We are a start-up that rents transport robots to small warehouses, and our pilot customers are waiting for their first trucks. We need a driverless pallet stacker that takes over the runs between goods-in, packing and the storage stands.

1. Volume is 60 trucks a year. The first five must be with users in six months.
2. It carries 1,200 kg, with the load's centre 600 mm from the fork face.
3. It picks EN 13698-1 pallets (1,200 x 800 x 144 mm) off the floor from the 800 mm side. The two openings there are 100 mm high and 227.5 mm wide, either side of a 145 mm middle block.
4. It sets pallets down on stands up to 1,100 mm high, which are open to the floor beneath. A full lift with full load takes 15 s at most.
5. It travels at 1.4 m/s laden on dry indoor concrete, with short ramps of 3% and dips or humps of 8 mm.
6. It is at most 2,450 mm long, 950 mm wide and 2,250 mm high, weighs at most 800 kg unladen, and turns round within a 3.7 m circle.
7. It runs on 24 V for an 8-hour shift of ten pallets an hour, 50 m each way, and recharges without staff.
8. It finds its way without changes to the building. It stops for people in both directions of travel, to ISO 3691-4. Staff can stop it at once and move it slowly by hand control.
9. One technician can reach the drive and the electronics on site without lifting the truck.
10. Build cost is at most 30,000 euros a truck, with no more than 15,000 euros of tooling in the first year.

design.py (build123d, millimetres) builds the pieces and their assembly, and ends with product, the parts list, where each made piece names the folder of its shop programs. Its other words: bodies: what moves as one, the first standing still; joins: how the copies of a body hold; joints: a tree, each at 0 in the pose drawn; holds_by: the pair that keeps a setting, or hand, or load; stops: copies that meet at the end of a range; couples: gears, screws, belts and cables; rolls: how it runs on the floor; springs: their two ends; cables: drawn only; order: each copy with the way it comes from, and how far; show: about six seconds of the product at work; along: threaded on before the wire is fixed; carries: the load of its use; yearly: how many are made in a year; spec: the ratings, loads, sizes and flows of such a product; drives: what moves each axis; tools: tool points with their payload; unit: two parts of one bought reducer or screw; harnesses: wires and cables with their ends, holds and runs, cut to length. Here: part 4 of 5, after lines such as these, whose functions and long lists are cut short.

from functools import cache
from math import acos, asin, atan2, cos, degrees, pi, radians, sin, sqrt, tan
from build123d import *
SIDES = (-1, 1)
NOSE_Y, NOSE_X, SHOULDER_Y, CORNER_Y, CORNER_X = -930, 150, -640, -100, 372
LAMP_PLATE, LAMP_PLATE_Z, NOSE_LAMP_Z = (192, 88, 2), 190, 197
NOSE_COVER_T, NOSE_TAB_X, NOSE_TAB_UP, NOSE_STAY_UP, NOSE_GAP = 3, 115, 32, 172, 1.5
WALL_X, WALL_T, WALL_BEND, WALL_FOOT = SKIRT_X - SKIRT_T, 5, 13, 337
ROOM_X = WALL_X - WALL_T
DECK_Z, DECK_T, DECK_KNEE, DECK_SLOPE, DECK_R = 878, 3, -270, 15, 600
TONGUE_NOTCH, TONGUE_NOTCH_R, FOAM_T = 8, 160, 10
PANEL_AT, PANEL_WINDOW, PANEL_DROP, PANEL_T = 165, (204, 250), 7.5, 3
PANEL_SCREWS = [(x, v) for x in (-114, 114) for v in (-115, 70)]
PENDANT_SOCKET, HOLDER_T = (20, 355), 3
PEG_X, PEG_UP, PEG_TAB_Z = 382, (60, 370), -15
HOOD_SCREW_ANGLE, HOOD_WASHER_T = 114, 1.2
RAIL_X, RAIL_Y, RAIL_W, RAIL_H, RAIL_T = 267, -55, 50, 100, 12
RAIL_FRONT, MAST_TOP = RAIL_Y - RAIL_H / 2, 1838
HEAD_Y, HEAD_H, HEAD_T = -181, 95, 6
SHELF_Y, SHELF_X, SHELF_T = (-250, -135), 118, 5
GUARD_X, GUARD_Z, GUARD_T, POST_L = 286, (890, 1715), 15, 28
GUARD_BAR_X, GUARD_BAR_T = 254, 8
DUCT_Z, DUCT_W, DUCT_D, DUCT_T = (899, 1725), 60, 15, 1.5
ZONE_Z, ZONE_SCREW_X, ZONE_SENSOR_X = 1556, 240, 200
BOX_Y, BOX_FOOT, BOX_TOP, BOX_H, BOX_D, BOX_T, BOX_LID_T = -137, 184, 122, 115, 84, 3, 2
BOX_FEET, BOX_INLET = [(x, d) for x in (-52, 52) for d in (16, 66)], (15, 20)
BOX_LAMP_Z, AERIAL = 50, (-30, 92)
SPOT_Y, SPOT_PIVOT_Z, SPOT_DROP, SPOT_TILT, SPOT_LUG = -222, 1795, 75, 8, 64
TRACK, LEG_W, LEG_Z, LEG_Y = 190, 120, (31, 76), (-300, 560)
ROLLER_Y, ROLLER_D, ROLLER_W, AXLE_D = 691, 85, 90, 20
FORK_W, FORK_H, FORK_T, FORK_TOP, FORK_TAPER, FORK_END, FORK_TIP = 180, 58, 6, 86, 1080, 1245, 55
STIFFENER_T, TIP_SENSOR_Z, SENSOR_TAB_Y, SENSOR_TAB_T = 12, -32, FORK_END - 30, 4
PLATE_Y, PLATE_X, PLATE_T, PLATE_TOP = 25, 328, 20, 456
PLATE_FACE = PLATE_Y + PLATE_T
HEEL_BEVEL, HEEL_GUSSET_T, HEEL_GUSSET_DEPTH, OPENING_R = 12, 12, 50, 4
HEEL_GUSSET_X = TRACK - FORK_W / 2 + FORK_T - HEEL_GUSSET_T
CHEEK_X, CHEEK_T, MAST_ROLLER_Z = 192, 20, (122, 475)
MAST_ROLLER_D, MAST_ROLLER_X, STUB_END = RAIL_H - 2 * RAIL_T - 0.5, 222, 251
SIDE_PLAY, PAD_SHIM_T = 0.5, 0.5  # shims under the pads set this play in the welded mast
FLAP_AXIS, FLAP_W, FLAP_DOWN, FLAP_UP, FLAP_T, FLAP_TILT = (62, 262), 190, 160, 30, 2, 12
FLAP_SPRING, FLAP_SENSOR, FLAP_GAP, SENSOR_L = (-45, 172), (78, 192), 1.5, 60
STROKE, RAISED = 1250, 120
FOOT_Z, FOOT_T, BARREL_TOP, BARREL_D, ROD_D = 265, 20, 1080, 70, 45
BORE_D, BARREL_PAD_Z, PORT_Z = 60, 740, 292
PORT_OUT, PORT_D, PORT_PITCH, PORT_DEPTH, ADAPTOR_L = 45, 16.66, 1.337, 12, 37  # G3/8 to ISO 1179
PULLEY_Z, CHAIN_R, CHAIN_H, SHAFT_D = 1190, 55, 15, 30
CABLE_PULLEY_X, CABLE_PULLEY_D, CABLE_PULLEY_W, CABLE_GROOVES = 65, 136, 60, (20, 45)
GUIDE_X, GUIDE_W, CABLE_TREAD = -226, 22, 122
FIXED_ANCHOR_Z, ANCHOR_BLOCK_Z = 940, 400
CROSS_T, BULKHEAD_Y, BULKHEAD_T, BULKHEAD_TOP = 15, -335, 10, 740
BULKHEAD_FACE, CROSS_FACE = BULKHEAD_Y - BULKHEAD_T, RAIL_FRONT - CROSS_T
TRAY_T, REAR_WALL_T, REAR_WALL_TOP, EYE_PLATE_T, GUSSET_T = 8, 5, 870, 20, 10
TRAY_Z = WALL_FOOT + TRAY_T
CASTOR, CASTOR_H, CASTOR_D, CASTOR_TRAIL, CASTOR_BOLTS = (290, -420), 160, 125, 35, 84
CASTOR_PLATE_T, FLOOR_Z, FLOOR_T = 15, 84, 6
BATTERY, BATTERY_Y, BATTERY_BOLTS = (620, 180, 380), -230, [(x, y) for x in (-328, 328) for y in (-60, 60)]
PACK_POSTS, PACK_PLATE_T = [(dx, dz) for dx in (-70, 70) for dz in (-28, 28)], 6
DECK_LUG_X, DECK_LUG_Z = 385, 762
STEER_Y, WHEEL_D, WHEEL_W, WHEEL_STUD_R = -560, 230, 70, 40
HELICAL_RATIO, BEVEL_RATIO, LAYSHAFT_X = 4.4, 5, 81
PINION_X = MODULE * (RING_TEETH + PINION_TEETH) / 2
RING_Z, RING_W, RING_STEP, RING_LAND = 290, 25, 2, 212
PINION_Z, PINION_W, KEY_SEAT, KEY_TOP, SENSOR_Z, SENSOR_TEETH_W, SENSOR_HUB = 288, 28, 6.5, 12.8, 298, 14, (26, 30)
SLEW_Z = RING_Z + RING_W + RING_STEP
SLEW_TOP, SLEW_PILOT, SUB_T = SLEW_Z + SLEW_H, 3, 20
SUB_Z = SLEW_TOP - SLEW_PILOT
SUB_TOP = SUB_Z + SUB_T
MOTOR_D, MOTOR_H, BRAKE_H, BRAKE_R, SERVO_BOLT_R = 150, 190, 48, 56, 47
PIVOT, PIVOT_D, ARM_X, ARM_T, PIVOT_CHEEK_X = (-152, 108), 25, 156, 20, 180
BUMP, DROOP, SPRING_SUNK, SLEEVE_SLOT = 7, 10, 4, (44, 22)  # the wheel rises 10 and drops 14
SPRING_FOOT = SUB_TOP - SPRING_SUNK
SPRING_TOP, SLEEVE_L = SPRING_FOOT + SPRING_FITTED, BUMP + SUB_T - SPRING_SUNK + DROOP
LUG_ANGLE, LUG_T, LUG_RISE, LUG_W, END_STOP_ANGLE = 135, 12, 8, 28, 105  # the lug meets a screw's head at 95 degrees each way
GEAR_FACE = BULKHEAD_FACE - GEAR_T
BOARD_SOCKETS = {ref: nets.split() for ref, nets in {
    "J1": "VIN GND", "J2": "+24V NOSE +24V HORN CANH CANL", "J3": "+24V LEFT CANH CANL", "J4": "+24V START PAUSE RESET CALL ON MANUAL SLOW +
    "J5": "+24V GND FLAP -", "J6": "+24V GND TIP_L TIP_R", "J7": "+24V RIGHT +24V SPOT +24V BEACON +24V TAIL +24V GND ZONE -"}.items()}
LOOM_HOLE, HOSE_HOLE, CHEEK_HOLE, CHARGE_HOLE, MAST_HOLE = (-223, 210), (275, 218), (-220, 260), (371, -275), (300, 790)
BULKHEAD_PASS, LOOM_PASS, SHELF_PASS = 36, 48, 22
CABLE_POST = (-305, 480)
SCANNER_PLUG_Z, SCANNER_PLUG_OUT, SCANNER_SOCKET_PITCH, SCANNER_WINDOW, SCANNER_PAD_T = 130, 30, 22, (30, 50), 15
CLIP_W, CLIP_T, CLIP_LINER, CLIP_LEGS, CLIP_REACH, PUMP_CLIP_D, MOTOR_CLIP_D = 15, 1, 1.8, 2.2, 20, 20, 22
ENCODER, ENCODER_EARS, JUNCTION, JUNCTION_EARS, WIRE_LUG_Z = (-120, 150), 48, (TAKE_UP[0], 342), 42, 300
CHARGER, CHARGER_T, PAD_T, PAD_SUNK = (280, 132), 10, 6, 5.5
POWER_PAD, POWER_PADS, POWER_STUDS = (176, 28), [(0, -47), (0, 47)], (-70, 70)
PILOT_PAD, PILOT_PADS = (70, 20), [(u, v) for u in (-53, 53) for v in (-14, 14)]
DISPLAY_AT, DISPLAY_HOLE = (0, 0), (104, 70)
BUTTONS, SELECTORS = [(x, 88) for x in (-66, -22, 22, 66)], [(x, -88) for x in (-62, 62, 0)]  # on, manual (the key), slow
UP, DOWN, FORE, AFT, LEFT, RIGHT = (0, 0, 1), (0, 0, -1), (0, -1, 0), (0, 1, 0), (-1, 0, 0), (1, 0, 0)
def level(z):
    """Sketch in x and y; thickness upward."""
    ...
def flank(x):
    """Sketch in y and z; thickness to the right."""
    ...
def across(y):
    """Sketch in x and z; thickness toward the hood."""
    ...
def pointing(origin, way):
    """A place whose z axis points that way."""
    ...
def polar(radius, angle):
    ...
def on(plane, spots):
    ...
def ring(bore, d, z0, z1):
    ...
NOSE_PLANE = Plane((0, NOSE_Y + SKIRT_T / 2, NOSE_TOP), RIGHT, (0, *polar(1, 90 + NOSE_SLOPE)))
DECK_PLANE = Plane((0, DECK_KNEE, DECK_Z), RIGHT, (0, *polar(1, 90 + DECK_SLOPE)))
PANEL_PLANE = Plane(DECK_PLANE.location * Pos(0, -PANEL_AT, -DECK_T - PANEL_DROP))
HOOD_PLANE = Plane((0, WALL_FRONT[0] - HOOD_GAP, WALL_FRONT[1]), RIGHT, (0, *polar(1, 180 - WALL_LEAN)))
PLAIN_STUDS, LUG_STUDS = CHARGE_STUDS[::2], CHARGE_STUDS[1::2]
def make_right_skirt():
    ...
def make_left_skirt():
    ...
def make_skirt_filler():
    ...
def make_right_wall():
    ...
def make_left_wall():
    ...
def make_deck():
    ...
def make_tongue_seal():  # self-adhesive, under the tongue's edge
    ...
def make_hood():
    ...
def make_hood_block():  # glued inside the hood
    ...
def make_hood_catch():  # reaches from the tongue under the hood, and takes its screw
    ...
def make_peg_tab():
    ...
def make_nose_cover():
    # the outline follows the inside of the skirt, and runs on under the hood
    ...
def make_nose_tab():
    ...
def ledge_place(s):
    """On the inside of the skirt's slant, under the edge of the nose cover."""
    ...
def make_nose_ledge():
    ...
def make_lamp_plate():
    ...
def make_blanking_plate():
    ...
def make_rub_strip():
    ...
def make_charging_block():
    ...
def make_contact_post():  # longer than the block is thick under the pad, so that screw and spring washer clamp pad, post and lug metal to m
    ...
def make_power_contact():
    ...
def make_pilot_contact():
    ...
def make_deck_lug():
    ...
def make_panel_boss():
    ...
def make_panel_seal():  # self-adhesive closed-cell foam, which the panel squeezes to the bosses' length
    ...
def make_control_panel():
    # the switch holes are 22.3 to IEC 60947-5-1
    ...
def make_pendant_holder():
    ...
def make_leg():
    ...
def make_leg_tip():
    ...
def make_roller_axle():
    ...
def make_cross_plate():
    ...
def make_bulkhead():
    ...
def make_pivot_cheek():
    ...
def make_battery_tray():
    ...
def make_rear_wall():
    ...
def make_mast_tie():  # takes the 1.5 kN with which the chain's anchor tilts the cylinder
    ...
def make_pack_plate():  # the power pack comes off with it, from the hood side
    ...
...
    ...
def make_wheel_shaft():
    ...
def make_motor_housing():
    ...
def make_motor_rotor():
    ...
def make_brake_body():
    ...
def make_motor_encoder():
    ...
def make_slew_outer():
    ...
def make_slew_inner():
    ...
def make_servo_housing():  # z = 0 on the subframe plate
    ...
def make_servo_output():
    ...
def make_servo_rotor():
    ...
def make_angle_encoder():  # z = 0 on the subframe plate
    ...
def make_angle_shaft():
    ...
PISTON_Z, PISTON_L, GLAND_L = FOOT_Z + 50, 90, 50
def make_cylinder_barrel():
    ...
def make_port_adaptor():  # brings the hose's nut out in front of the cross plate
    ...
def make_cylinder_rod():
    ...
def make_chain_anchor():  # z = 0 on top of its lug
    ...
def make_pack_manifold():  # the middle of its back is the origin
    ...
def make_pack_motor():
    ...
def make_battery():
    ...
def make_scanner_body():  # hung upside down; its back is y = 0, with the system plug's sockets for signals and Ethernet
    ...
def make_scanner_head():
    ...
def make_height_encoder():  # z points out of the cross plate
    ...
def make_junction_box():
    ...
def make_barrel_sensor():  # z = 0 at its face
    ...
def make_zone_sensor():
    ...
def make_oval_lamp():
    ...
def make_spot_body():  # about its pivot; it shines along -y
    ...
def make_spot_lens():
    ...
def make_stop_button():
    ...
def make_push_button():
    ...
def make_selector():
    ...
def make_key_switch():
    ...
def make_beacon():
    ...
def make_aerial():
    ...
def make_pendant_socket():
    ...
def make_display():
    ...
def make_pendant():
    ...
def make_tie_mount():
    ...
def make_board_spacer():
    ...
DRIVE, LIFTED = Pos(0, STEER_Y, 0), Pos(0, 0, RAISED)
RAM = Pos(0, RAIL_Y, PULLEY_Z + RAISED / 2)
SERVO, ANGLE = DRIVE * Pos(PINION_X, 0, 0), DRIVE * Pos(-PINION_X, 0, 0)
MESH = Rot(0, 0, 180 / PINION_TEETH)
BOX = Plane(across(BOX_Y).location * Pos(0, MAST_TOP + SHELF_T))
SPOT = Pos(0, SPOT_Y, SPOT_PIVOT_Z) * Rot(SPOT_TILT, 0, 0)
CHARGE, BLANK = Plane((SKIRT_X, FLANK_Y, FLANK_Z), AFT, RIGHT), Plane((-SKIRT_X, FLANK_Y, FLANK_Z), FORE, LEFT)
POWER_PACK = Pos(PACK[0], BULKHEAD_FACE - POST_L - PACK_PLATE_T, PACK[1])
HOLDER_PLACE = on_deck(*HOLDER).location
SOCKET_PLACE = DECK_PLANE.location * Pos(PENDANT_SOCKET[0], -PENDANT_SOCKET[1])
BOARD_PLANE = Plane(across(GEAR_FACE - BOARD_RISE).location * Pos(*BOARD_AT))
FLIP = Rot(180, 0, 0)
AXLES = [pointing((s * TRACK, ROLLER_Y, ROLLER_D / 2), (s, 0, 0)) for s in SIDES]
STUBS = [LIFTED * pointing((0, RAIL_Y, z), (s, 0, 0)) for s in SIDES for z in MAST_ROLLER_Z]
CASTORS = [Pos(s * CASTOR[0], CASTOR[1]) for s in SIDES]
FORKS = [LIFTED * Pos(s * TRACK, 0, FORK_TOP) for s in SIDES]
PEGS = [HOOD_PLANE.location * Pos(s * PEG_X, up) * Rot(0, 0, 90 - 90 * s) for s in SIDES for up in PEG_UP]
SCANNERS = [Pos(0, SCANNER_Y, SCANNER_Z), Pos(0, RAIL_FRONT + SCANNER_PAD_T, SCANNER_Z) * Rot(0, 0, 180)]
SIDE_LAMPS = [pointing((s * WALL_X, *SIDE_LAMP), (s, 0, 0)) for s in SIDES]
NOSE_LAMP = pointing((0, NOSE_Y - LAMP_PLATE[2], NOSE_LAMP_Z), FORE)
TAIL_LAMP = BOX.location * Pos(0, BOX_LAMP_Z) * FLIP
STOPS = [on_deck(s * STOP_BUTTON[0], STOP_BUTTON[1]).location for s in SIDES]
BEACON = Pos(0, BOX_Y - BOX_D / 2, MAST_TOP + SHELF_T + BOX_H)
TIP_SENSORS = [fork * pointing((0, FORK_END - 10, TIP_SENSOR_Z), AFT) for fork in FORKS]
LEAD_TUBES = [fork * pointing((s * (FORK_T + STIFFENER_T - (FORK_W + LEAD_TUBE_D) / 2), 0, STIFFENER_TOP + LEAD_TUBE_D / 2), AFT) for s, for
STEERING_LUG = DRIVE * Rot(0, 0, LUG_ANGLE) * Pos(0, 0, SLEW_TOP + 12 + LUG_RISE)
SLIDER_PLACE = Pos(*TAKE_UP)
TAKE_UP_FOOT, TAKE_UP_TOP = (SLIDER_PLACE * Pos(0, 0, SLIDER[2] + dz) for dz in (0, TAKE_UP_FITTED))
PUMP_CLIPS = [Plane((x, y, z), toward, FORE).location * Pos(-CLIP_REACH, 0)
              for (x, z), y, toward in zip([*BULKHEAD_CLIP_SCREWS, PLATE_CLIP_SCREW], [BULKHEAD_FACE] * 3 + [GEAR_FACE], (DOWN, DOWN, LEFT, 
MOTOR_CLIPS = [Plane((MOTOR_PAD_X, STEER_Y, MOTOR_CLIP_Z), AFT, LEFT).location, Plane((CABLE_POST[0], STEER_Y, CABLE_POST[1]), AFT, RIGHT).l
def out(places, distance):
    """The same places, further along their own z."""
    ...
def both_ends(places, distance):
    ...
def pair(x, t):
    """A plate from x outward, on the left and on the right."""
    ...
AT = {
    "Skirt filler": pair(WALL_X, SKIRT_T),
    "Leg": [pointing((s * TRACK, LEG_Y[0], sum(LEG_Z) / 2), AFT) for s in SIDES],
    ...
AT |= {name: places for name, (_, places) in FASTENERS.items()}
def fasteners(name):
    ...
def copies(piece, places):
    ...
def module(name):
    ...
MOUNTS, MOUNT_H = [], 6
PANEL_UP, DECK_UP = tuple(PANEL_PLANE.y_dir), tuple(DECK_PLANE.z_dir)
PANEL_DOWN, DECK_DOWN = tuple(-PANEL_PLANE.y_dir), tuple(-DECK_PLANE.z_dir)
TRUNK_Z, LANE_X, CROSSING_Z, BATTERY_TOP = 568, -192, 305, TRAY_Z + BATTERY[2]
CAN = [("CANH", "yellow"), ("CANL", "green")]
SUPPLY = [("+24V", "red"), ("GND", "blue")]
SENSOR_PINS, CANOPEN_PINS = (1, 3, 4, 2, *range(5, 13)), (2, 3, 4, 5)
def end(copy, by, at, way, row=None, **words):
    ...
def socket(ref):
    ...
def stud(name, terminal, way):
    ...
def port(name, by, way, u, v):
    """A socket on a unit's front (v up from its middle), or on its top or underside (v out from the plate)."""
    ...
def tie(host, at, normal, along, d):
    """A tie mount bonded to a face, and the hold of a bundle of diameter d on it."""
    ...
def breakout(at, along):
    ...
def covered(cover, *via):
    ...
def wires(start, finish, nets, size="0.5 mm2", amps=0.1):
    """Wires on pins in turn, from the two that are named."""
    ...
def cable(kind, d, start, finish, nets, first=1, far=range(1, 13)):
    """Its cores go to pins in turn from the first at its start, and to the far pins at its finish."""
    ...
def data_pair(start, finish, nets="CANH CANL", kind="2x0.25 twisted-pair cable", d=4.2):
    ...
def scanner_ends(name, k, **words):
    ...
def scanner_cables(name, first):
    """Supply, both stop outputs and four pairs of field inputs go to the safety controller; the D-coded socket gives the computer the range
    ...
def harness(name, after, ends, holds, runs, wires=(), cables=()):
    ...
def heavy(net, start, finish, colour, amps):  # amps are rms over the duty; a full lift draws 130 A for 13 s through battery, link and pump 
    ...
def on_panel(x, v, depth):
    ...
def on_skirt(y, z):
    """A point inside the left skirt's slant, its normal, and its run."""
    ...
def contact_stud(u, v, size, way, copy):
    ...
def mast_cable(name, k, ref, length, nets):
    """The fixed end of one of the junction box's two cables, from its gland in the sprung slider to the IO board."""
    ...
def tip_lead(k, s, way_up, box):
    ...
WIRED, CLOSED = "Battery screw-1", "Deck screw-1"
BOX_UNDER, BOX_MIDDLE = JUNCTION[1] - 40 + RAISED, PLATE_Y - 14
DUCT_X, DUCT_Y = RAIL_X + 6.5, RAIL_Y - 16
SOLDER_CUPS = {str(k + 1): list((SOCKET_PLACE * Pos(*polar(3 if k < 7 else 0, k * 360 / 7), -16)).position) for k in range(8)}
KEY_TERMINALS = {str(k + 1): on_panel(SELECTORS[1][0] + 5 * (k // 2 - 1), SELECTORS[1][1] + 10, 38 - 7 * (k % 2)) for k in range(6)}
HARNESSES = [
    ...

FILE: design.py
    harness("Steering motor lead", WIRED,
            {"drive": port("Steering controller", "Mega-Fit 2x2", FORE, 42, -5), "motor": end("Servo housing", "lead", (SERVO * Pos(*polar(46, SERVO_OUTLET), SUB_TOP + 92)).position, (*polar(1, SERVO_OUTLET), 0))}, {},
            [covered("sleeve", "drive", 185, "motor")], [wires("drive.1", "motor.1", [("STEER_U", "brown"), ("STEER_V", "black"), ("STEER_W", "grey")], "2.5 mm2 flex", 14)]),
    harness("Steering encoder lead", WIRED,
            {"drive": port("Steering controller", "Micro-Fit 2x2", FORE, 42, 25), "motor": end("Servo housing", "lead", (SERVO * Pos(*polar(46, SERVO_OUTLET), SUB_TOP + 122)).position, (*polar(1, SERVO_OUTLET), 0))}, {},
            [["drive", 190, "motor"]], cables=[cable("4x0.25 screened robot cable", 5.2, "drive", "motor", "+5V 0V STEER_A STEER_B")]),
    harness("Body loom", WIRED,
            {"supply": socket("J1"), "io": socket("J2"), "steer fuse": stud("Fuse block", "steer", DOWN), "control fuse": stud("Fuse block", "control", DOWN), "minus": stud("Traction inverter", "0V", UP),
             "coil": port("Main contactor", "lead", DOWN, 17, 25), "inverter": port("Traction inverter", "Mini-Fit 2x5", UP, 32, 22),
             "steer supply": port("Steering controller", "XT90", UP, -40, 24), "steer": port("Steering controller", "Mini-Fit 2x2", UP, 35, 24),
             "safety": port("Safety controller", "Micro-Fit 2x12", DOWN, 28, 20), "fields": port("Safety controller", "Micro-Fit 2x12", DOWN, 28, 48), "computer": port("Navigation computer", "Micro-Fit 2x2", DOWN, 25, 18),
             **{f"{name} scans": port("Navigation computer", "RJ45", DOWN, u, 42) | {"keyed": "by its label"} for name, u in (("front", 15), ("rear", 38))},
             "valve": end("Pack manifold", "Deutsch 2", (POWER_PACK * Pos(28, -140, 18)).position, UP, RIGHT),
             "converter": port("Converter", "Mega-Fit 2x2", FORE, -15, 0), "rail": port("Converter", "Mini-Fit 2x3", FORE, 20, 0), "horn": port("Horn", "Mini-Fit 2x1", FORE, 0, -12),
             "angle": end("Angle encoder", "M12 5", (-PINION_X, STEER_Y, SUB_TOP + 55), UP, exit=AFT),
             "height": end("Height encoder", "M12 5", (ENCODER[0], RAIL_FRONT - 18, ENCODER[1]), FORE),
             **scanner_ends("front", 1, exit=LEFT), **scanner_ends("rear", 2),
             "nose": end("Nose lamp", "spade 4.8", (NOSE_LAMP * Pos(0, 0, -6)).position, AFT)},
            {**{name: tie("Electronics plate", (x, GEAR_FACE, TRUNK_Z), FORE, RIGHT, d) | {"after": "Electronics plate-1"} for name, x, d in (("a1", -205, 16), ("a2", -90, 24), ("a3", -5, 24), ("a4", 115, 13))},
             "a5": tie("Bulkhead", (290, BULKHEAD_FACE, TRUNK_Z), FORE, RIGHT, 5) | {"after": "Zone bracket screw-1"}, "a6": tie("Right wall", (ROOM_X, -440, TRUNK_Z), LEFT, AFT, 5) | {"after": "Zone bracket screw-1"},
             **{name: tie("Electronics plate", (LANE_X, GEAR_FACE, z), FORE, UP, d) | {"after": "Electronics plate-1"} for name, z, d in (("lane", 485, 22), ("low", 395, 21))},
             "front": breakout((-245, -425, 255), LEFT), "cheek": tie("Pivot cheek", (-PIVOT_CHEEK_X - ARM_T, -295, LOOM_HOLE[1]), LEFT, AFT, 14), "rear": breakout((-190, CHEEK_HOLE[0] + 15, CHEEK_HOLE[1] - 10), (*polar(1, 35), 0)),
             "s1": tie("Left skirt", (-WALL_X, -490, 215), RIGHT, AFT, 12), "s2": tie("Left skirt", *on_skirt(-755, 205), 12), "s3": tie("Left skirt", *on_skirt(-885, 197), 4)},
            [["a1", 105, "steer fuse"], ["a1", 125, "control fuse"], ["a1", 135, "minus"], ["a1", 165, "coil"], ["a1", 85, "inverter"], covered("tape", "a1", 116, "a2", 86, "a3", 121, "a4", 177, "a5", 155, "a6", 120, "valve"),
             ["a2", 90, "supply"], ["a2", 52, "io"], ["a2", 90, "steer supply"], ["a3", 90, "steer"], ["a3", 115, "safety"], ["a3", 120, "fields"],
             ["a4", 100, "computer"], ["a4", 90, "front scans"], ["a4", 110, "rear scans"], covered("tape", "a2", 150, "lane", 91, "low"), ["lane", 225, "angle"],
             covered("tape", "low", 268, [-208, -388, CROSSING_Z + 5], [-226, -385, 235], [LOOM_HOLE[0], BULKHEAD_Y - 5, LOOM_HOLE[1]], "cheek", 112, [-232, -245, 222], "rear"), ["rear", 240, "rear scanner"], ["rear", 235, "rear data"], ["rear", 220, [-105, -235, 215], "height"],
             covered("tape", "low", 180, [-200, -400, CROSSING_Z + 5], "front"), ["front", 55, "horn"], ["front", 105, "rail"], ["front", 145, "converter"],
             covered("tape", "front", 195, "s1", 290, [-370, -640, 210], "s2", 185, "s3", 210, [-100, -912, 197], "nose"), ["s2", 310, "front scanner"], ["s2", 315, "front data"]],
            [wires("steer fuse.1", "steer supply.1", [("STEER+", "red")], "4 mm2 flex", 15), wires("minus.1", "steer supply.2", [("B-", "black")], "4 mm2 flex", 15),
             wires("control fuse.1", "converter.1", [("CONTROL+", "red")], "1.5 mm2 flex", 7.5), wires("minus.1", "converter.2", [("B-", "black")], "1.5 mm2 flex", 7.5),
             wires("control fuse.1", "inverter.1", [("CONTROL+", "red")], "1.5 mm2 flex", 1),
             *[wires(f"rail.{pin}", f"{unit_end}.1", [("VIN", "red"), ("GND", "blue")], "0.75 mm2", amps) for pin, unit_end, amps in ((1, "supply", 1.5), (3, "safety", 4), (5, "computer", 1.5))],
             wires("safety.3", "inverter.4", [("TRACTION_STO1", "orange"), ("TRACTION_STO2", "violet")]), wires("safety.5", "steer.3", [("STEER_STO1", "orange"), ("STEER_STO2", "violet")]),
             wires("safety.7", "coil.1", [("COIL+", "red"), ("COIL-", "black"), ("MIRROR1", "white"), ("MIRROR2", "grey")], amps=0.5),
             wires("safety.11", "valve.1", [("LOWER+", "red")], amps=0.9), wires("inverter.7", "valve.2", [("LOWER-", "black")], amps=0.9), wires("safety.12", "inverter.6", [("BRAKE+", "red")], amps=1.3),
             wires("io.1", "nose.1", [("+24V", "red"), ("NOSE", "white")]), wires("io.3", "horn.1", [("+24V", "red"), ("HORN", "grey")], amps=0.2)],
            [*scanner_cables("front", 1), *scanner_cables("rear", 13), data_pair("inverter.2", "io.5"), data_pair("io.5", "steer.1"), data_pair("steer.1", "safety.13"), data_pair("safety.13", "computer.3"),
             data_pair("inverter.8", "safety.15", "ENC_A ENC_B", "2x0.25 screened cable", 4.7),
             cable("4x0.25 twisted-pair cable", 5, "safety", "angle", "ANGLE+ ANGLE- ANGLE_H ANGLE_L", 17, CANOPEN_PINS), cable("4x0.25 twisted-pair cable", 5, "safety", "height", "HEIGHT+ HEIGHT- HEIGHT_H HEIGHT_L", 21, CANOPEN_PINS)]),
    harness("Ethernet link", WIRED, {"safety": port("Safety controller", "RJ45", FORE, 30, 10), "computer": port("Navigation computer", "RJ45", FORE, 15, 18)}, {},
            [["safety", 175, [125, -490, 690], "computer"]], cables=[{"kind": "Cat6", "d": 5.5, "from": "safety", "to": "computer"}]),
    harness("Charging leads", WIRED,
            {"plus": contact_stud(*LUG_STUDS[1], 6, (0, *polar(1, 215)), "Contact post-2"), "minus": contact_stud(*LUG_STUDS[0], 6, FORE, "Contact post-1"),
             **{f"pilot {k + 1}": contact_stud(u, v, 4, AFT if u < 0 else FORE, f"Pilot nut-{k + 1}") for k, (u, v) in enumerate(PILOT_PADS)},
             "battery": end("Battery", "SB175", (245, CHARGE_HOLE[1], BATTERY_TOP + 18), RIGHT, AFT), "bms": end("Battery", "M12 4", (245, BATTERY_Y, BATTERY_TOP + 18), RIGHT)},
            {"t1": tie("Right wall", (ROOM_X, CHARGE_HOLE[1], 440), LEFT, UP, 19), "t2": tie("Right wall", (ROOM_X, CHARGE_HOLE[1], 650), LEFT, UP, 19), "pilots": breakout((385, -262, 280), UP)},
            [["plus", 235, [385, -225, 285], [368, -264, 340], "t1"], ["minus", 310, [375, -255, 230], [364, -280, 340], "t1"], covered("ties", "t1", 211, "t2"), ["t2", 145, "battery"], covered("sleeve", "t2", 170, "bms"),
             covered("sleeve", "pilots", 170, [385, -280, 340], "t1"), *[[f"pilot {k + 1}", length, "pilots"] for k, length in enumerate((55, 38, 80, 70))]],
            [heavy("CHARGE+", "battery.1", "plus", "red", 85), heavy("CHARGE-", "battery.2", "minus", "black", 85), *[wires(f"bms.{k}", f"pilot {k}.1", [(f"PILOT{k}", "white")]) for k in (1, 2, 3, 4)]]),
    harness("Battery signal loom", WIRED,
            {"io": socket("J3"), "bms": end("Battery", "M12 5", (-200, BATTERY_Y + 48, BATTERY_TOP + 25), FORE), "lamp": end("Side lamp-1", "spade 4.8", (SIDE_LAMPS[0] * Pos(0, 0, -6)).position, RIGHT)},
            {"fork": breakout((-200, -320, 760), AFT)}, [covered("sleeve", "io", 70, "fork"), covered("twisted", "fork", 105, "bms"), covered("sleeve", "fork", 235, [-250, -265, 800], "lamp")],
            [wires("io.1", "lamp.1", [("+24V", "red"), ("LEFT", "orange")]), wires("io.3", "bms.4", CAN)]),
    mast_cable("Flap feed", 1, "J5", 400, "+24V GND FLAP"),
    mast_cable("Fork tip feed", 2, "J6", 405, "+24V GND TIP_L TIP_R"),
    harness("Flap sensor lead", "Junction screw-1", {"sensor": end("Flap sensor", "lead", (AT["Flap sensor"][0] * Pos(0, 0, -SENSOR_L)).position, FORE), "box": end("Junction box", "M8 3", (FLAP_SENSOR[0], BOX_MIDDLE, BOX_UNDER), DOWN, keyed="by length")}, {},
            [["sensor", 105, [FLAP_SENSOR[0], -12, FLAP_SENSOR[1] + RAISED + 25], "box"]], cables=[cable("3x0.25 cable", 4, "sensor", "box", "+24V GND FLAP", far=SENSOR_PINS)]),
    tip_lead(1, -1, [300, [-105, 16, 285 + RAISED], [-50, 16, 324 + RAISED]], end("Junction box", "M8 3", (JUNCTION[0] - 34, BOX_MIDDLE, BOX_UNDER + 22), LEFT, keyed="by length")),
    tip_lead(2, 1, [130], end("Junction box", "M8 3", (JUNCTION[0] + 20, BOX_MIDDLE, BOX_UNDER), DOWN, keyed="by length")),
    harness("Mast loom", WIRED,
            {"io": socket("J7"), "radio": port("Navigation computer", "SMA", UP, 25, 30), "lamp": end("Side lamp-2", "spade 4.8", (SIDE_LAMPS[1] * Pos(0, 0, -6)).position, LEFT),
             "zone": end("Zone sensor", "lead", (ZONE_SENSOR_X, RAIL_FRONT + 3, ZONE_Z + 34), UP), "spot": end("Spot body", "lead", (SPOT * Pos(18, -12, -15)).position, FORE),
             "beacon": end("Beacon", "screw", (BEACON * Pos(0, 0, -20)).position, DOWN), "tail": end("Tail lamp", "screw", (TAIL_LAMP * Pos(0, 0, -6)).position, FORE),
             "aerial": end("Aerial", "SMA", BOX.from_local_coords((*AERIAL, 16)), FORE, exit=DOWN)},
            {"bay": breakout((MAST_HOLE[0], -170, MAST_HOLE[1] - 5), AFT), **{name: {"by": "tape", "on": "Right rail-1", **breakout((DUCT_X, DUCT_Y, z), UP)} for name, z in (("d1", 915), ("d2", 1270), ("d3", 1640))},
             "head": breakout((269, -122, 1731), (*polar(1, 250), 0)), "inside": tie("Mast head", (110, HEAD_Y + HEAD_T, 1775), AFT, RIGHT, 7), "front": tie("Mast head", (110, HEAD_Y, 1805), FORE, RIGHT, 6),
             "inlet": breakout((BOX_INLET[0], BOX_Y - BOX_INLET[1], MAST_TOP + 5), UP)},
            [covered("braid", "io", 460, [-35, -335, 770], [150, -270, 790], "bay"), ["radio", 280, [200, -335, 785], "bay"], covered("sleeve", "lamp", 140, "bay"),
             covered("tape", "bay", 205, [MAST_HOLE[0] - 8, RAIL_FRONT - 2, MAST_HOLE[1] + 5], [DUCT_X + 3, DUCT_Y, 865], "d1", 356, "d2", 371, "d3", 130, [DUCT_X, DUCT_Y - 10, 1718], "head"),
             ["head", 185, [215, -122, 1700], "zone"], ["head", 230, [235, -185, 1735], [190, -192, 1775], "front", 140, "spot"], covered("sleeve", "head", 180, "inside", 130, "inlet"),
             ["inlet", 105, "beacon"], ["inlet", 65, "tail"], ["inlet", 105, "aerial"]],
            [wires("io.1", "lamp.1", [("+24V", "red"), ("RIGHT", "orange")]), wires("io.5", "beacon.1", [("+24V", "red"), ("BEACON", "white")]), wires("io.7", "tail.1", [("+24V", "red"), ("TAIL", "grey")])],
            [cable("2x0.5 cable", 5, "io", "spot", "+24V SPOT", 3), cable("3x0.25 cable", 4, "io", "zone", "+24V GND ZONE", 9), {"kind": "coax", "d": 2.8, "from": "radio", "to": "aerial"}]),
    harness("Deck loom", CLOSED,
            {"io": socket("J4"), "safety": port("Safety controller", "Micro-Fit 2x9", UP, 30, 45), "display": end("Display", "Micro-Fit 2x2", on_panel(-DISPLAY_HOLE[0] / 2 + 0.5, -26, 14), LEFT, PANEL_UP),
             "key": end("Battery", "M8 3", (-228, BATTERY_Y + 48, BATTERY_TOP + 25), FORE), "pendant": end("Pendant socket", "solder", SOLDER_CUPS["8"], DECK_DOWN, pins=SOLDER_CUPS),
             **{f"stop {k + 1}": end(f"Stop button-{k + 1}", "screw", (place * Pos(0, 0, -42)).position, DOWN) for k, place in enumerate(STOPS)},
             **{f"switch {k + 1}": end(copy, "screw", on_panel(x, v - (10 if v > 0 else -10), 36), PANEL_DOWN if v > 0 else PANEL_UP) | ({"pins": KEY_TERMINALS} if copy == "Key switch-1" else {})
                for k, (copy, (x, v)) in enumerate(zip([*[f"Push button-{n}" for n in (1, 2, 3, 4)], "Selector-1", "Key switch-1", "Selector-2"], BUTTONS + SELECTORS))}},
            {"left": tie("Deck", DECK_PLANE.from_local_coords((-230, -110, -DECK_T)), DECK_DOWN, RIGHT, 6), "right": tie("Deck", DECK_PLANE.from_local_coords((230, -110, -DECK_T)), DECK_DOWN, RIGHT, 6),
             "p1": tie("Display", on_panel(-38, 0, 28), DECK_DOWN, RIGHT, 10), "p2": tie("Display", on_panel(38, 0, 28), DECK_DOWN, RIGHT, 10)},
            [covered("braid", "io", 170, "p1"), ["p1", 80, "p2"], covered("sleeve", "p1", 215, "left", 210, "stop 1"), covered("sleeve", "p2", 220, "right", 210, "stop 2"), covered("sleeve", "p2", 85, "safety"),
             ["p1", 160, on_panel(-78, 0, 38), "display"], covered("sleeve", "left", 215, [-245, -310, 790], "key"), covered("sleeve", "p1", 255, on_panel(30, -88, 55), "pendant"), *[[hold, length, f"switch {k + 1}"] for k, (hold, length) in enumerate(zip("p1 p1 p2 p2 p1 p2 p1".split(), (100, 90, 95, 95, 100, 95, 100)))]],
            [*[wires(f"io.{k + 2}", f"switch {k + 1}.2", [(net, "white")]) for k, net in enumerate(BOARD_SOCKETS["J4"][1:8])],
             *[wires(f"switch {k}.1" if k else "io.1", f"switch {k + 1}.1", SUPPLY[:1]) for k in range(7)], wires("io.9", "display.1", SUPPLY), wires("io.13", "pendant.1", SUPPLY),
             wires("switch 5.3", "key.1", [("KEY1", "brown")]), wires("switch 5.4", "key.4", [("KEY2", "violet")]),
             wires("safety.9", "switch 6.3", [(f"MODE_{pin}", "violet") for pin in (23, 24, 33, 34)]), wires("safety.13", "switch 3.3", [(f"RESET_{pin}", "grey") for pin in (23, 24)]),
             wires("safety.15", "pendant.5", [(f"ENABLE_{pin}", "pink") for pin in (13, 14, 23, 24)]),
             *[wires(f"safety.{4 * k - 3}", f"stop {k}.1", [(f"STOP{k}_{pin}", "orange") for pin in (11, 12, 21, 22)]) for k in (1, 2)]],
            [data_pair("io.11", "display.3"), data_pair("io.15", "pendant.3")]),
    harness("Pendant cable", None,
            {"pendant": end("Pendant", "lead", (HOLDER_PLACE * Pos(-16, -72, HOLDER_T + 22)).position, -Plane(HOLDER_PLACE).y_dir), "plug": end("Pendant socket", "M12 8", (SOCKET_PLACE * Pos(0, 0, 10)).position, DECK_UP, exit=PANEL_DOWN)}, {},
            [["pendant", 830, [245, -480, 842], [265, -650, 772], [239, -722, 692], [168, -748, 648], [88, -752, 695], [40, -700, 772], "plug"]],
            cables=[cable("8x0.5 twisted-pair cable", 9, "plug", "pendant", "+24V GND CANH CANL ENABLE_13 ENABLE_14 ENABLE_23 ENABLE_24")]),
    harness("Lift hose", "Pack screw-1",
            {"pump": end("Pack manifold", "fitting", (POWER_PACK * Pos(-25, -142, -12)).position, DOWN), "ram": end("Port adaptor", "fitting", (0, RAIL_Y - PORT_OUT - ADAPTOR_L, PORT_Z), FORE)}, {},
            [["pump", 860, [275, -517, 290], [275, -440, 215], [HOSE_HOLE[0], BULKHEAD_Y - 5, HOSE_HOLE[1]], [190, *CHEEK_HOLE], [70, -232, 285], "ram"]], cables=[{"kind": "black hydraulic hose 15x8", "d": 15, "from": "pump", "to": "ram"}]),
]
AT["Tie mount"] = [place for _, place in MOUNTS]


if __name__ == "__main__":
    ALONG_X = flank(0).location
    assembly = Compound(children=[
        Location() * make_right_skirt(),  # Right skirt-1
        Location() * make_left_skirt(),  # Left skirt-1
        *copies(make_skirt_filler(), AT["Skirt filler"]),  # Skirt filler
        Location() * make_right_wall(),  # Right wall-1
        Location() * make_left_wall(),  # Left wall-1
        *copies(make_leg(), AT["Leg"]),  # Leg
        *copies(make_leg_tip(), [Pos(s * TRACK, ROLLER_Y) for s in SIDES]),  # Leg tip
        across(RAIL_FRONT).location * make_cross_plate(),  # Cross plate-1
        across(BULKHEAD_Y).location * make_bulkhead(),  # Bulkhead-1
        *copies(make_pivot_cheek(), pair(PIVOT_CHEEK_X, ARM_T)),  # Pivot cheek
        Pos(0, 0, WALL_FOOT) * make_battery_tray(),  # Battery tray-1
        across(RAIL_FRONT).location * make_rear_wall(),  # Rear wall-1
        across(RAIL_FRONT - REAR_WALL_T).location * make_mast_tie(),  # Mast tie-1
        *copies(make_castor_plate(), AT["Castor plate"]),  # Castor plate
        Pos(0, 0, FLOOR_Z) * make_nose_floor(),  # Nose floor-1
        *copies(make_eye_plate(), AT["Eye plate"]),  # Eye plate
        Pos(0, 0, FOOT_Z - FOOT_T) * make_cylinder_foot(),  # Cylinder foot-1
        *copies(make_foot_gusset(), pair(BARREL_D / 2 + 9, GUSSET_T)),  # Foot gusset
        Pos(-RAIL_X, RAIL_Y) * Rot(0, 0, -90) * make_left_rail(),  # Left rail-1
        Pos(RAIL_X, RAIL_Y) * Rot(0, 0, 90) * make_right_rail(),  # Right rail-1
        *copies(make_post(), AT["Post"]),  # Post
        *copies(make_guard_bar(), pair(GUARD_BAR_X, GUARD_BAR_T)),  # Guard bar
        *copies(make_nose_tab(), [Pos(s * NOSE_TAB_X, 0) for s in SIDES]),  # Nose tab
        *copies(make_nose_ledge(), [ledge_place(s) for s in SIDES]),  # Nose ledge
        *copies(make_grommet(BULKHEAD_PASS, BULKHEAD_T), AT["Bulkhead grommet"]),  # Bulkhead grommet
        *copies(make_grommet(LOOM_PASS, TRAY_T), AT["Tray grommet"]),  # Tray grommet
        *copies(make_grommet(LOOM_PASS, REAR_WALL_T), AT["Wall grommet"]),  # Wall grommet
        *copies(make_grommet(SHELF_PASS, SHELF_T), AT["Shelf grommet"]),  # Shelf grommet
        *copies(make_peg_tab(), out(PEGS, PEG_TAB_Z)),  # Peg tab
        *copies(make_peg_grommet(), out(PEGS, PEG_TAB_Z + 3)),  # Peg grommet

        *copies(make_load_roller(), AXLES),  # Load roller
        *copies(ring(29.2, 47, 0, 14), AT["Roller bearing outer"]),  # Roller bearing outer
        *copies(ring(AXLE_D, 28.6, 0, 14), AT["Roller bearing outer"]),  # Roller bearing inner
        *copies(ring(AXLE_D, 28, 0, 2), both_ends(AXLES, ROLLER_W / 2)),  # Roller spacer
        *copies(make_roller_axle(), AXLES),  # Roller axle
        *copies(make_circlip(AXLE_D), AT["Axle circlip"]),  # Axle circlip
        *copies(make_castor_top(), CASTORS),  # Castor top
        *copies(make_castor_fork(), CASTORS),  # Castor fork
        *copies(make_castor_wheel(), both_ends([c * ALONG_X * Pos(CASTOR_TRAIL, CASTOR_D / 2) for c in CASTORS], 0)),  # Castor wheel

        DRIVE * Pos(0, 0, SUB_Z) * make_subframe_plate(),  # Subframe plate-1
        *copies(make_subframe_arm(), pair(ARM_X, ARM_T)),  # Subframe arm
        DRIVE * Pos(0, 0, SUB_Z) * make_left_gear_guard(),  # Left gear guard-1
        DRIVE * Pos(0, 0, SUB_Z) * make_right_gear_guard(),  # Right gear guard-1
        *copies(make_pivot_bush(), AT["Pivot bush"]),  # Pivot bush
        *copies(make_pivot_pin(), AT["Pivot pin"]),  # Pivot pin
        *copies(make_circlip(PIVOT_D), AT["Pivot circlip"]),  # Pivot circlip
        *copies(make_drive_spring(), on(level(SPRING_FOOT), SPRING_SEATS)),  # Drive spring
        *copies(make_rise_stop(), on(level(SPRING_TOP), SPRING_SEATS)),  # Rise stop
        *copies(make_stop_sleeve(), on(level(SUB_Z - DROOP), SPRING_SEATS)),  # Stop sleeve
        *copies(make_stop_washer(), AT["Stop washer"]),  # Stop washer
        *copies(make_spring_bracket(), [Pos(x, 0, SPRING_TOP) for x, _ in SPRING_SEATS]),  # Spring bracket
        DRIVE * Pos(0, 0, SLEW_Z) * make_slew_outer(),  # Slew outer ring-1
        DRIVE * Pos(0, 0, SLEW_Z) * make_slew_inner(),  # Slew inner ring-1
        DRIVE * Pos(0, 0, RING_Z) * make_ring_gear(),  # Ring gear-1
        DRIVE * make_gear_case(),  # Gear case-1
        DRIVE * AXLE * make_gear_cover(),  # Gear cover-1
        DRIVE * make_input_pinion(),  # Input pinion-1
        DRIVE * Pos(LAYSHAFT_X, 0) * make_layshaft(),  # Layshaft-1
        *copies(ring(25.04, 52, 0, 15), [DRIVE * Pos(LAYSHAFT_X, 0, z) for z in (198, 229)]),  # Layshaft bearing
        DRIVE * AXLE * make_wheel_shaft(),  # Wheel shaft-1
        *copies(ring(30.04, 62, 0, 17.25), [DRIVE * AXLE * Pos(0, 0, x) for x in (38.1, 112.1)]),  # Taper roller bearing
        DRIVE * AXLE * ring(40.04, 62, 26, 33),  # Shaft seal-1
        DRIVE * AXLE * make_drive_rim(),  # Drive rim-1
        DRIVE * AXLE * make_drive_tyre(),  # Drive tyre-1
        DRIVE * make_motor_housing(),  # Motor housing-1
        STEERING_LUG * make_steering_lug(),  # Steering lug-1
        *copies(ring(10.5, 20, 0, LUG_RISE), AT["Lug spacer"]),  # Lug spacer
        DRIVE * ring(80, 138, SLEW_TOP + 30, MOTOR_TOP - 38),  # Motor stator-1
        DRIVE * make_motor_rotor(),  # Motor rotor-1
        DRIVE * Pos(ROTOR_KEY_SEAT, 0, ROTOR_KEY_Z) * Rot(0, 90, 0) * make_pinion_key(),  # Motor key-1
        *copies(ring(25.04, 52, 0, 15), [DRIVE * Pos(0, 0, z) for z in (SLEW_TOP - 5, MOTOR_TOP - 18)]),  # Motor bearing
        DRIVE * Pos(0, 0, MOTOR_TOP) * make_brake_body(),  # Brake body-1
        DRIVE * Pos(0, 0, MOTOR_TOP) * ring(19, 96, 0.1, 9.1),  # Brake disc-1
        DRIVE * Pos(0, 0, MOTOR_TOP + BRAKE_H) * make_motor_encoder(),  # Motor encoder-1
        SERVO * Pos(0, 0, SUB_TOP) * make_servo_housing(),  # Servo housing-1
        SERVO * MESH * Pos(0, 0, SUB_TOP) * make_servo_output(),  # Servo output-1
        SERVO * Pos(0, 0, SUB_TOP) * make_servo_rotor(),  # Servo rotor-1
        SERVO * MESH * Pos(KEY_SEAT, 0, PINION_Z + PINION_W / 2) * Rot(0, 90, 0) * make_pinion_key(),  # Pinion key-1
        SERVO * MESH * Pos(0, 0, PINION_Z) * make_steering_pinion(),  # Steering pinion-1
        SERVO * Pos(0, 0, PINION_Z - 1.25) * make_circlip(20),  # Pinion circlip-1
        ANGLE * Pos(0, 0, SUB_TOP) * make_angle_encoder(),  # Angle encoder-1
        ANGLE * MESH * Pos(0, 0, SUB_TOP) * make_angle_shaft(),  # Angle shaft-1
        ANGLE * MESH * Pos(0, 0, SENSOR_Z) * make_sensor_pinion(),  # Sensor pinion-1

        Pos(0, RAIL_Y) * make_cylinder_barrel(),  # Cylinder barrel-1
        pointing((0, RAIL_Y - PORT_OUT, PORT_Z), FORE) * make_port_adaptor(),  # Port adaptor-1
        Pos(0, RAIL_Y) * ring(ROD_D + 0.04, 55, BARREL_TOP - 8, BARREL_TOP + 2),  # Rod wiper-1
        Pos(0, RAIL_Y, RAISED / 2) * make_cylinder_rod(),  # Cylinder rod-1
        Pos(0, RAIL_Y, RAISED / 2) * ring(50, BORE_D + 1.4, PISTON_Z + 15, PISTON_Z + 25),  # Piston seal-1
        RAM * make_ram_head(),  # Ram head-1
        RAM * ALONG_X * make_cross_shaft(),  # Cross shaft-1
        RAM * ALONG_X * make_chain_pulley(),  # Chain pulley-1
        RAM * ALONG_X * ring(40.1, 55, -16.5, 16.5),  # Sheave bearing outer-1
        RAM * ALONG_X * ring(SHAFT_D, 40, -17, 17),  # Sheave bearing inner-1
        RAM * flank(CABLE_PULLEY_X + 0.2).location * make_cable_pulley(),  # Cable pulley-1
        RAM * Pos(CABLE_PULLEY_X + CABLE_PULLEY_W + 0.5, 0) * Rot(0, 0, -90) * make_cable_keeper(),  # Cable keeper-1
        RAM * flank(GUIDE_X - GUIDE_W - 0.2).location * make_guide_roller(),  # Guide roller-1
        RAM * flank(GUIDE_X - GUIDE_W - 1.65).location * make_circlip(20),  # Guide circlip-1
        *copies(make_chain_anchor(), AT["Chain anchor"]),  # Chain anchor
        POWER_PACK * make_pack_manifold(),  # Pack manifold-1
        POWER_PACK * Pos(0, -55) * make_pack_motor(),  # Pack motor-1
        POWER_PACK * across(PACK_PLATE_T).location * make_pack_plate(),  # Pack plate-1

        LIFTED * across(PLATE_FACE).location * make_carriage_plate(),  # Carriage plate-1
        *copies(make_fork_heel(), AT["Fork heel"]),  # Fork heel
        *copies(make_heel_gusset(), [LIFTED * p for p in pair(HEEL_GUSSET_X, HEEL_GUSSET_T)]),  # Heel gusset
        *copies(make_fork(), FORKS),  # Fork
        *copies(make_fork_nose(), FORKS),  # Fork nose
        *copies(make_sensor_tab(), [f * across(SENSOR_TAB_Y).location for f in FORKS]),  # Sensor tab
        *copies(make_fork_stiffener(), [f * p for f in FORKS for p in pair(FORK_W / 2 - FORK_T - STIFFENER_T, STIFFENER_T)]),  # Fork stiffener
        *copies(make_lead_tube(), LEAD_TUBES),  # Lead tube
        *copies(make_roller_cheek(), [LIFTED * p for p in pair(CHEEK_X, CHEEK_T)]),  # Roller cheek
        *copies(make_roller_stub(), AT["Roller stub"]),  # Roller stub
        *copies(make_mast_roller(), out(STUBS, MAST_ROLLER_X - 3)),  # Mast roller
        *copies(ring(42.1, 62, 0, 23.8), AT["Mast bearing outer"]),  # Mast bearing outer
        *copies(ring(30, 42, 0, 23.8), AT["Mast bearing outer"]),  # Mast bearing inner
        *copies(make_circlip(30), AT["Stub circlip"]),  # Stub circlip
        *copies(ring(13, 19, 0, PAD_SHIM_T), AT["Pad shim"]),  # Pad shim
        *copies(make_side_pad(), AT["Side pad"]),  # Side pad
        LIFTED * Pos(0, 0, ANCHOR_BLOCK_Z) * make_anchor_block(),  # Anchor block-1
        LIFTED * Pos(ENCODER[0], 0, WIRE_LUG_Z) * make_wire_lug(),  # Wire lug-1
        *copies(make_cover_block(), [LIFTED * p for p in pair(PLATE_X - 12, 12)]),  # Cover block
        LIFTED * make_carriage_cover(),  # Carriage cover-1
        LIFTED * Pos(0, *FLAP_AXIS) * make_flap_block(),  # Flap block-1
        LIFTED * FLAP_PLACE * make_pallet_flap(),  # Pallet flap-1

        LIFTED * pointing((FLAP_SPRING[0], PLATE_FACE, FLAP_SPRING[1]), AFT) * make_flap_spring(),  # Flap spring-1
        *copies(make_barrel_sensor(), AT["Flap sensor"]),  # Flap sensor
        *copies(make_barrel_sensor(), TIP_SENSORS),  # Tip sensor
        *copies(make_panel_nut(18), AT["Sensor nut"]),  # Sensor nut
        LIFTED * across(PLATE_Y).location * Pos(*JUNCTION) * make_junction_box(),  # Junction box-1
        SLIDER_PLACE * make_cable_slider(),  # Cable slider-1
        *copies(make_cable_gland(), AT["Cable gland"]),  # Cable gland
        TAKE_UP_FOOT * make_tensioner_spring(),  # Tensioner spring-1

        Location() * make_mast_head(),  # Mast head-1
        Pos(0, 0, MAST_TOP) * make_shelf(),  # Shelf-1
        BOX.location * make_signal_housing(),  # Signal housing-1
        BOX.offset(BOX_D - BOX_LID_T).location * make_signal_lid(),  # Signal lid-1
        BEACON * make_beacon(),  # Beacon-1
        TAIL_LAMP * make_oval_lamp(),  # Tail lamp-1
        BOX.location * Pos(*AERIAL) * FLIP * make_aerial(),  # Aerial-1
        Pos(0, SPOT_Y, MAST_TOP) * Rot(0, 0, 90) * make_spot_bracket(),  # Spot bracket-1
        SPOT * make_spot_body(),  # Spot body-1
        *copies(make_spot_lens(), [SPOT * pointing((s * 35, -32, -SPOT_DROP), FORE) for s in SIDES]),  # Spot lens
        across(RAIL_FRONT - POST_L).location * make_guard(),  # Guard-1
        Plane((RAIL_X, RAIL_Y, sum(DUCT_Z) / 2), UP, RIGHT).location * make_cable_duct(),  # Cable duct-1
        *copies(ring(4.3, 8, -DUCT_D, -DUCT_T), AT["Duct screw"]),  # Duct spacer
        across(RAIL_FRONT).location * make_zone_bracket(),  # Zone bracket-1
        pointing((ZONE_SENSOR_X, RAIL_FRONT + 8, ZONE_Z), FORE) * make_zone_sensor(),  # Zone sensor-1

        Pos(0, BATTERY_Y, TRAY_Z) * make_battery(),  # Battery-1
        across(BULKHEAD_FACE).location * make_electronics_plate(),  # Electronics plate-1
        module("Traction inverter"),  # Traction inverter-1
        module("Main contactor"),  # Main contactor-1
        module("Fuse block"),  # Fuse block-1
        module("Converter"),  # Converter-1
        module("Horn"),  # Horn-1
        module("Steering controller"),  # Steering controller-1
        module("Safety controller"),  # Safety controller-1
        module("Navigation computer"),  # Navigation computer-1
        BOARD_PLANE.location * make_io_board(),  # IO board-1
        *copies(make_board_spacer(), AT["Board spacer"]),  # Board spacer
        Location() * make_scanner_bracket(),  # Scanner bracket-1
        across(RAIL_FRONT + SCANNER_PAD_T).location * make_scanner_pad(),  # Scanner pad-1
        *copies(make_scanner_body(), SCANNERS),  # Scanner body
        *copies(make_scanner_head(), [s * Pos(0, -53) for s in SCANNERS]),  # Scanner head
        pointing((ENCODER[0], RAIL_FRONT, ENCODER[1]), AFT) * make_height_encoder(),  # Height encoder-1
        CHARGE.location * make_charging_block(),  # Charging block-1
        *copies(make_power_contact(), on(CHARGE.offset(CHARGER_T - PAD_SUNK), POWER_PADS)),  # Power contact
        *copies(make_pilot_contact(), on(CHARGE.offset(CHARGER_T - PAD_SUNK), PILOT_PADS)),  # Pilot contact
        *copies(make_contact_post(), AT["Contact post"]),  # Contact post
        *copies(ring(6.4, 14, 0, 1.5), AT["Lug washer"]),  # Lug washer
        BLANK.location * make_blanking_plate(),  # Blanking plate-1
        Location() * make_rub_strip(),  # Rub strip-1
        pointing((0, NOSE_Y, LAMP_PLATE_Z), FORE) * make_lamp_plate(),  # Lamp plate-1
        NOSE_LAMP * make_oval_lamp(),  # Nose lamp-1
        *copies(make_oval_lamp(), SIDE_LAMPS),  # Side lamp
        NOSE_PLANE.location * make_nose_cover(),  # Nose cover-1
        Plane((0, 0, CABLE_POST[1]), UP, AFT).location * make_cable_post(),  # Cable post-1
        *copies(make_tie_mount(), AT["Tie mount"]),  # Tie mount
        *copies(make_clip_band(PUMP_CLIP_D), PUMP_CLIPS),  # Pump clip
        *copies(make_clip_liner(PUMP_CLIP_D), PUMP_CLIPS),  # Pump clip liner
        *copies(make_clip_band(MOTOR_CLIP_D), MOTOR_CLIPS),  # Motor clip
        *copies(make_clip_liner(MOTOR_CLIP_D), MOTOR_CLIPS),  # Motor clip liner

        Location() * make_deck(),  # Deck-1
        *copies(make_deck_lug(), [Pos(s * DECK_LUG_X, 0) for s in SIDES]),  # Deck lug
        *copies(make_panel_boss(), on(PANEL_PLANE, PANEL_SCREWS)),  # Panel boss
        HOLDER_PLACE * make_pendant_holder(),  # Pendant holder-1
        Location() * make_hood_catch(),  # Hood catch-1
        DECK_PLANE.offset(-DECK_T - FOAM_T).location * make_tongue_seal(),  # Tongue seal-1
        PANEL_PLANE.offset(PANEL_DROP - FOAM_T).location * make_panel_seal(),  # Panel seal-1
        PANEL_PLANE.offset(-PANEL_T).location * make_control_panel(),  # Control panel-1
        PANEL_PLANE.location * Pos(*DISPLAY_AT) * make_display(),  # Display-1
        *copies(make_push_button(), AT["Push button"]),  # Push button
        *copies(make_selector(), AT["Selector"]),  # Selector
        *copies(make_key_switch(), AT["Key switch"]),  # Key switch
        *copies(make_stop_button(), STOPS),  # Stop button
        *copies(make_panel_nut(22), AT["Panel nut"]),  # Panel nut
        SOCKET_PLACE * make_pendant_socket(),  # Pendant socket-1
        *copies(make_panel_nut(16), AT["Socket nut"]),  # Socket nut
        HOLDER_PLACE * Pos(0, 0, HOLDER_T) * make_pendant(),  # Pendant-1
        *copies(make_eye_bolt(), AT["Eye bolt"]),  # Eye bolt
        HOOD_PLANE.location * make_hood(),  # Hood-1
        *copies(make_hood_block(), PEGS),  # Hood block
        *copies(make_hood_peg(), PEGS),  # Hood peg
        *copies(ring(5.3, 15, 0, HOOD_WASHER_T), AT["Hood washer"]),  # Hood washer

        *fasteners("Castor screw"),  # Castor screw
        *fasteners("Slew screw"),  # Slew screw
        *fasteners("Motor screw"),  # Motor screw
        *fasteners("Steering lug screw"),  # Steering lug screw
        *fasteners("End stop screw"),  # End stop screw
        *fasteners("Input pinion screw"),  # Input pinion screw
        *fasteners("Wheel nut"),  # Wheel nut
        *fasteners("Servo screw"),  # Servo screw
        *fasteners("Angle encoder screw"),  # Angle encoder screw
        *fasteners("Pinion set screw"),  # Pinion set screw
        *fasteners("Gear guard screw"),  # Gear guard screw
        *fasteners("Bracket screw"),  # Bracket screw
        *fasteners("Stop bolt"),  # Stop bolt
        *fasteners("Stop nut"),  # Stop nut
        *fasteners("Barrel screw"),  # Barrel screw
        *fasteners("Anchor nut"),  # Anchor nut
        *fasteners("Anchor lock nut"),  # Anchor lock nut
        *fasteners("Ram set screw"),  # Ram set screw
        *fasteners("Keeper screw"),  # Keeper screw
        *fasteners("Head screw"),  # Head screw
        *fasteners("Guard washer"),  # Guard washer
        *fasteners("Guard screw"),  # Guard screw
        *fasteners("Duct screw"),  # Duct screw
        *fasteners("Zone bracket screw"),  # Zone bracket screw
        *fasteners("Zone sensor screw"),  # Zone sensor screw
        *fasteners("Housing screw"),  # Housing screw
        *fasteners("Lid screw"),  # Lid screw
        *fasteners("Beacon screw"),  # Beacon screw
        *fasteners("Tail lamp screw"),  # Tail lamp screw
        *fasteners("Spot bracket screw"),  # Spot bracket screw
        *fasteners("Spot screw"),  # Spot screw
        *fasteners("Lamp screw"),  # Lamp screw
        *fasteners("Nose lamp screw"),  # Nose lamp screw
        *fasteners("Nose lamp nut"),  # Nose lamp nut
        *fasteners("Lamp plate screw"),  # Lamp plate screw
        *fasteners("Nose cover screw"),  # Nose cover screw
        *fasteners("Strip screw"),  # Strip screw
        *fasteners("Blanking screw"),  # Blanking screw
        *fasteners("Charging block washer"),  # Charging block washer
        *fasteners("Charging block screw"),  # Charging block screw
        *fasteners("Contact screw"),  # Contact screw
        *fasteners("Contact nut"),  # Contact nut
        *fasteners("Lug nut"),  # Lug nut
        *fasteners("Pilot screw"),  # Pilot screw
        *fasteners("Pilot nut"),  # Pilot nut
        *fasteners("Pilot lug nut"),  # Pilot lug nut
        *fasteners("Scanner foot screw"),  # Scanner foot screw
        *fasteners("Front scanner screw"),  # Front scanner screw
        *fasteners("Rear scanner screw"),  # Rear scanner screw
        *fasteners("Height encoder screw"),  # Height encoder screw
        *fasteners("Pump motor screw"),  # Pump motor screw
        *fasteners("Manifold screw"),  # Manifold screw
        *fasteners("Pack screw"),  # Pack screw
        *fasteners("Battery screw"),  # Battery screw
        *fasteners("Plate screw"),  # Plate screw
        *fasteners("Module screw"),  # Module screw
        *fasteners("Board screw"),  # Board screw
        *fasteners("Deck screw"),  # Deck screw
        *fasteners("Panel screw"),  # Panel screw
        *fasteners("Display screw"),  # Display screw
        *fasteners("Cover screw"),  # Cover screw
        *fasteners("Cover side screw"),  # Cover side screw
        *fasteners("Junction screw"),  # Junction screw
        *fasteners("Tensioner washer"),  # Tensioner washer
        *fasteners("Tensioner screw"),  # Tensioner screw
        *fasteners("Tensioner nut"),  # Tensioner nut
        *fasteners("Slider stop screw"),  # Slider stop screw
        *fasteners("Clip screw"),  # Clip screw
        *fasteners("Motor clip screw"),  # Motor clip screw
        *fasteners("Hood screw"),  # Hood screw
        *fasteners("Spring seat screw"),  # Spring seat screw
        *fasteners("Flap pivot screw"),  # Flap pivot screw
        *fasteners("Flap seat screw"),  # Flap seat screw
        *fasteners("Flap seat nut"),  # Flap seat nut
    ])


# ---------------------------------------------------------------- the product

def named(text):
    """Copies from a list such as "Fork-1, Post-5..6, Deck, Head screw"; a bare name means all that are placed in AT, or the only one."""
    found = []
    for item in text.split(", "):
        name, _, numbers = item.partition("-")
        first, _, last = (numbers or f"1..{len(AT.get(name, [0]))}").partition("..")
        found += [f"{name}-{k}" for k in range(int(first), int(last or first) + 1)]
    return found


def joined(how, *pairs):
    """Joins between two lists of copies: each of the first takes its share of the second."""
    joins = []
    for first, second in ((named(a), named(b)) for a, b in pairs):
        joins += [[first[k * len(first) // len(second)], copy, how] for k, copy in enumerate(second)]
    return joins


def put(text, way=None, travel=60, **words):
    return [{"put": [text] if text[0] == "@" else named(text), **({"from": list(way), "travel": travel} if way else {}), **words}]


def fit(text, travel=40, sense=1):
    """Each copy comes in along its own z; copies of a piece that share the way share a step."""
    steps = {}
    for copy in named(text):
        name, _, k = copy.rpartition("-")
        way = tuple(round(v, 5) + 0 for v in Plane(AT[name][int(k) - 1]).z_dir * sense)
        steps.setdefault((name, way), {"put": [], "from": list(way), "travel": travel})["put"].append(copy)
    return list(steps.values())


def mounts_on(*hosts, travel=30):
    """The tie mounts of these pieces are stuck on."""
    return fit(", ".join(f"Tie mount-{k + 1}" for k, (host, _) in enumerate(MOUNTS) if host.rpartition("-")[0] in hosts), travel)


def group(name, *steps):
    return [{"group": name, "steps": sum(steps, [])}]


def hinge(name, on_body, at, axis, **words):
    return {"name": name, "type": "hinge", "on": on_body, "moves": name, "at": list(at), "axis": list(axis), **words}


RISE_LIMIT, DROP_LIMIT = 1.44, -2.02
RAM_AT = RAM.position
OUTWARD = [(k + 1, (s, 0, 0)) for k, s in enumerate(SIDES)]

BODIES = {
    "frame": ["Cross plate-1"],
    "suspension": named("Subframe plate, Subframe arm-1..2, Pivot bush, Slew outer ring, Slew screw, Servo housing, Servo screw, Angle encoder, Angle encoder screw, Left gear guard, Right gear guard, Gear guard screw, End stop screw"),
    "steering": named("Slew inner ring, Ring gear, Gear case, Gear cover, Layshaft bearing-1..2, Taper roller bearing-1..2, Shaft seal, Motor housing, Motor stator, Motor bearing-1..2, Brake body, Motor encoder, Motor screw, "
                      "Steering lug, Lug spacer, Steering lug screw, Motor clip-1, Motor clip liner-1, Motor clip screw-1"),
    "traction": named("Wheel shaft, Drive rim, Drive tyre, Wheel nut"),
    "layshaft": named("Layshaft"),
    "traction rotor": named("Motor rotor, Motor key, Input pinion, Input pinion screw, Brake disc"),
    "steering pinion": named("Servo output, Pinion key, Steering pinion, Pinion circlip"),
    "steering rotor": named("Servo rotor"),
    "angle pinion": named("Angle shaft, Sensor pinion, Pinion set screw"),
    "ram": named("Cylinder rod, Piston seal, Ram head, Cross shaft, Sheave bearing inner, Cable keeper, Keeper screw, Guide circlip, Ram set screw"),
    "chain pulley": named("Chain pulley, Sheave bearing outer"),
    "cable pulley": named("Cable pulley"),
    "guide roller": named("Guide roller"),
    "carriage": named("Carriage plate, Fork heel, Heel gusset-1..2, Fork-1..2, Fork nose-1..2, Sensor tab-1..2, Fork stiffener-1..4, Roller cheek-1..2, Roller stub, Mast bearing inner-1..4, Stub circlip, Pad shim, Side pad, Anchor block, Wire lug, Cover block-1..2, Post-5..6, "
                      "Carriage cover, Cover screw, Cover side screw, Flap block, Flap pivot screw, Flap spring, Spring seat screw, Flap sensor, Tip sensor, Sensor nut, Junction box, Junction screw, "
                      "Lead tube-1..2, Chain anchor-2, Anchor nut-2, Anchor lock nut-2"),
    "cable tensioner": named("Cable slider, Cable gland"),
    "pallet flap": named("Pallet flap, Flap seat screw, Flap seat nut"),
    **{f"mast roller {k}": named(f"Mast roller-{k}, Mast bearing outer-{k}") for k in (1, 2, 3, 4)},
    **{f"load roller {k}": named(f"Load roller-{k}, Roller bearing outer-{2 * k - 1}..{2 * k}") for k in (1, 2)},
    **{f"castor swivel {k}": named(f"Castor fork-{k}") for k in (1, 2)},
    **{f"castor wheel {k}": named(f"Castor wheel-{2 * k - 1}..{2 * k}") for k in (1, 2)},
}
for k, (host, _) in enumerate(MOUNTS):
    next((copies for copies in BODIES.values() if host in copies), []).append(f"Tie mount-{k + 1}")

JOINS = [
    # MAG fillet welds, in jigs; each fork's top is butt-welded through to its heel, with a sealing run from below
    *joined("weld", ("Leg-1..2", "Leg tip-1..2"), ("Leg-1..2", "Pivot cheek-1..2"), ("Leg-1..2", "Left rail, Right rail"),
            ("Cross plate", "Leg-1..2, Pivot cheek-1..2, Left rail, Right rail, Cylinder foot, Foot gusset-1..2, Battery tray, Left skirt, Right skirt"), ("Cylinder foot", "Foot gusset-1..2"),
            ("Bulkhead", "Pivot cheek-1..2, Castor plate, Battery tray, Left wall, Right wall, Left skirt, Right skirt"), ("Rear wall", "Battery tray, Left rail, Right rail, Left wall, Right wall"),
            ("Left wall, Right wall", "Left rail, Right rail"), ("Left wall, Right wall", "Left skirt, Right skirt"), ("Left wall, Right wall", "Skirt filler"), ("Left wall, Right wall", "Eye plate"),
            ("Left wall, Right wall", "Peg tab-1..4"), ("Left rail, Right rail", "Eye plate"), ("Left rail, Right rail", "Post-1..4"), ("Left rail, Right rail", "Guard bar-1..2"), ("Left skirt", "Right skirt"), ("Nose floor", "Left skirt, Right skirt"),
            ("Left skirt, Right skirt", "Castor plate"), ("Left skirt, Right skirt", "Nose tab-1..2"),
            ("Left skirt, Right skirt", "Nose ledge-1..2"), ("Rear wall", "Mast tie"), ("Bulkhead", "Post-7..10"),
            ("Left wall", "Cable post"), ("Subframe plate", "Subframe arm-1..2"), ("Mast head", "Shelf"), ("Deck", "Deck lug-1..2, Panel boss-1..4, Pendant holder, Hood catch"),
            ("Fork heel", "Fork-1..2"), ("Fork heel", "Fork stiffener-1..4"), ("Fork stiffener-2..3", "Lead tube-1..2"), ("Fork stiffener-2..3", "Heel gusset-1..2"), ("Carriage plate", "Fork heel, Heel gusset-1..2, Fork stiffener-1..4, Roller cheek-1..2, Anchor block, Wire lug, Cover block-1..2, Post-5..6, Flap block"),
            ("Fork-1..2", "Fork nose-1..2"), ("Fork-1..2", "Sensor tab-1..2"), ("Fork-1..2", "Fork stiffener-1..4"), ("Roller cheek-1..2", "Roller stub")),
    *joined("press", ("Load roller-1..2", "Roller bearing outer"), ("Subframe arm-1..2", "Pivot bush"), ("Mast roller-1..4", "Mast bearing outer"), ("Roller stub", "Mast bearing inner-1..4"),
            ("Roller stub", "Side pad"), ("Chain pulley", "Sheave bearing outer")),
    *joined("glue", ("Hood", "Hood block-1..4"), ("Deck", "Tongue seal, Panel seal")),
    *[[host, f"Tie mount-{k + 1}", "glue"] for k, (host, _) in enumerate(MOUNTS)],
    *joined("snap", ("Hood peg", "Peg grommet-1..4"), ("Peg grommet-1..4", "Peg tab-1..4"), ("Bulkhead grommet-1", "Bulkhead"), ("Bulkhead grommet-2", "Bulkhead"), ("Tray grommet", "Battery tray"), ("Wall grommet", "Rear wall"), ("Shelf grommet", "Shelf")),
    *joined("rests", ("Pendant", "Pendant holder")),
]
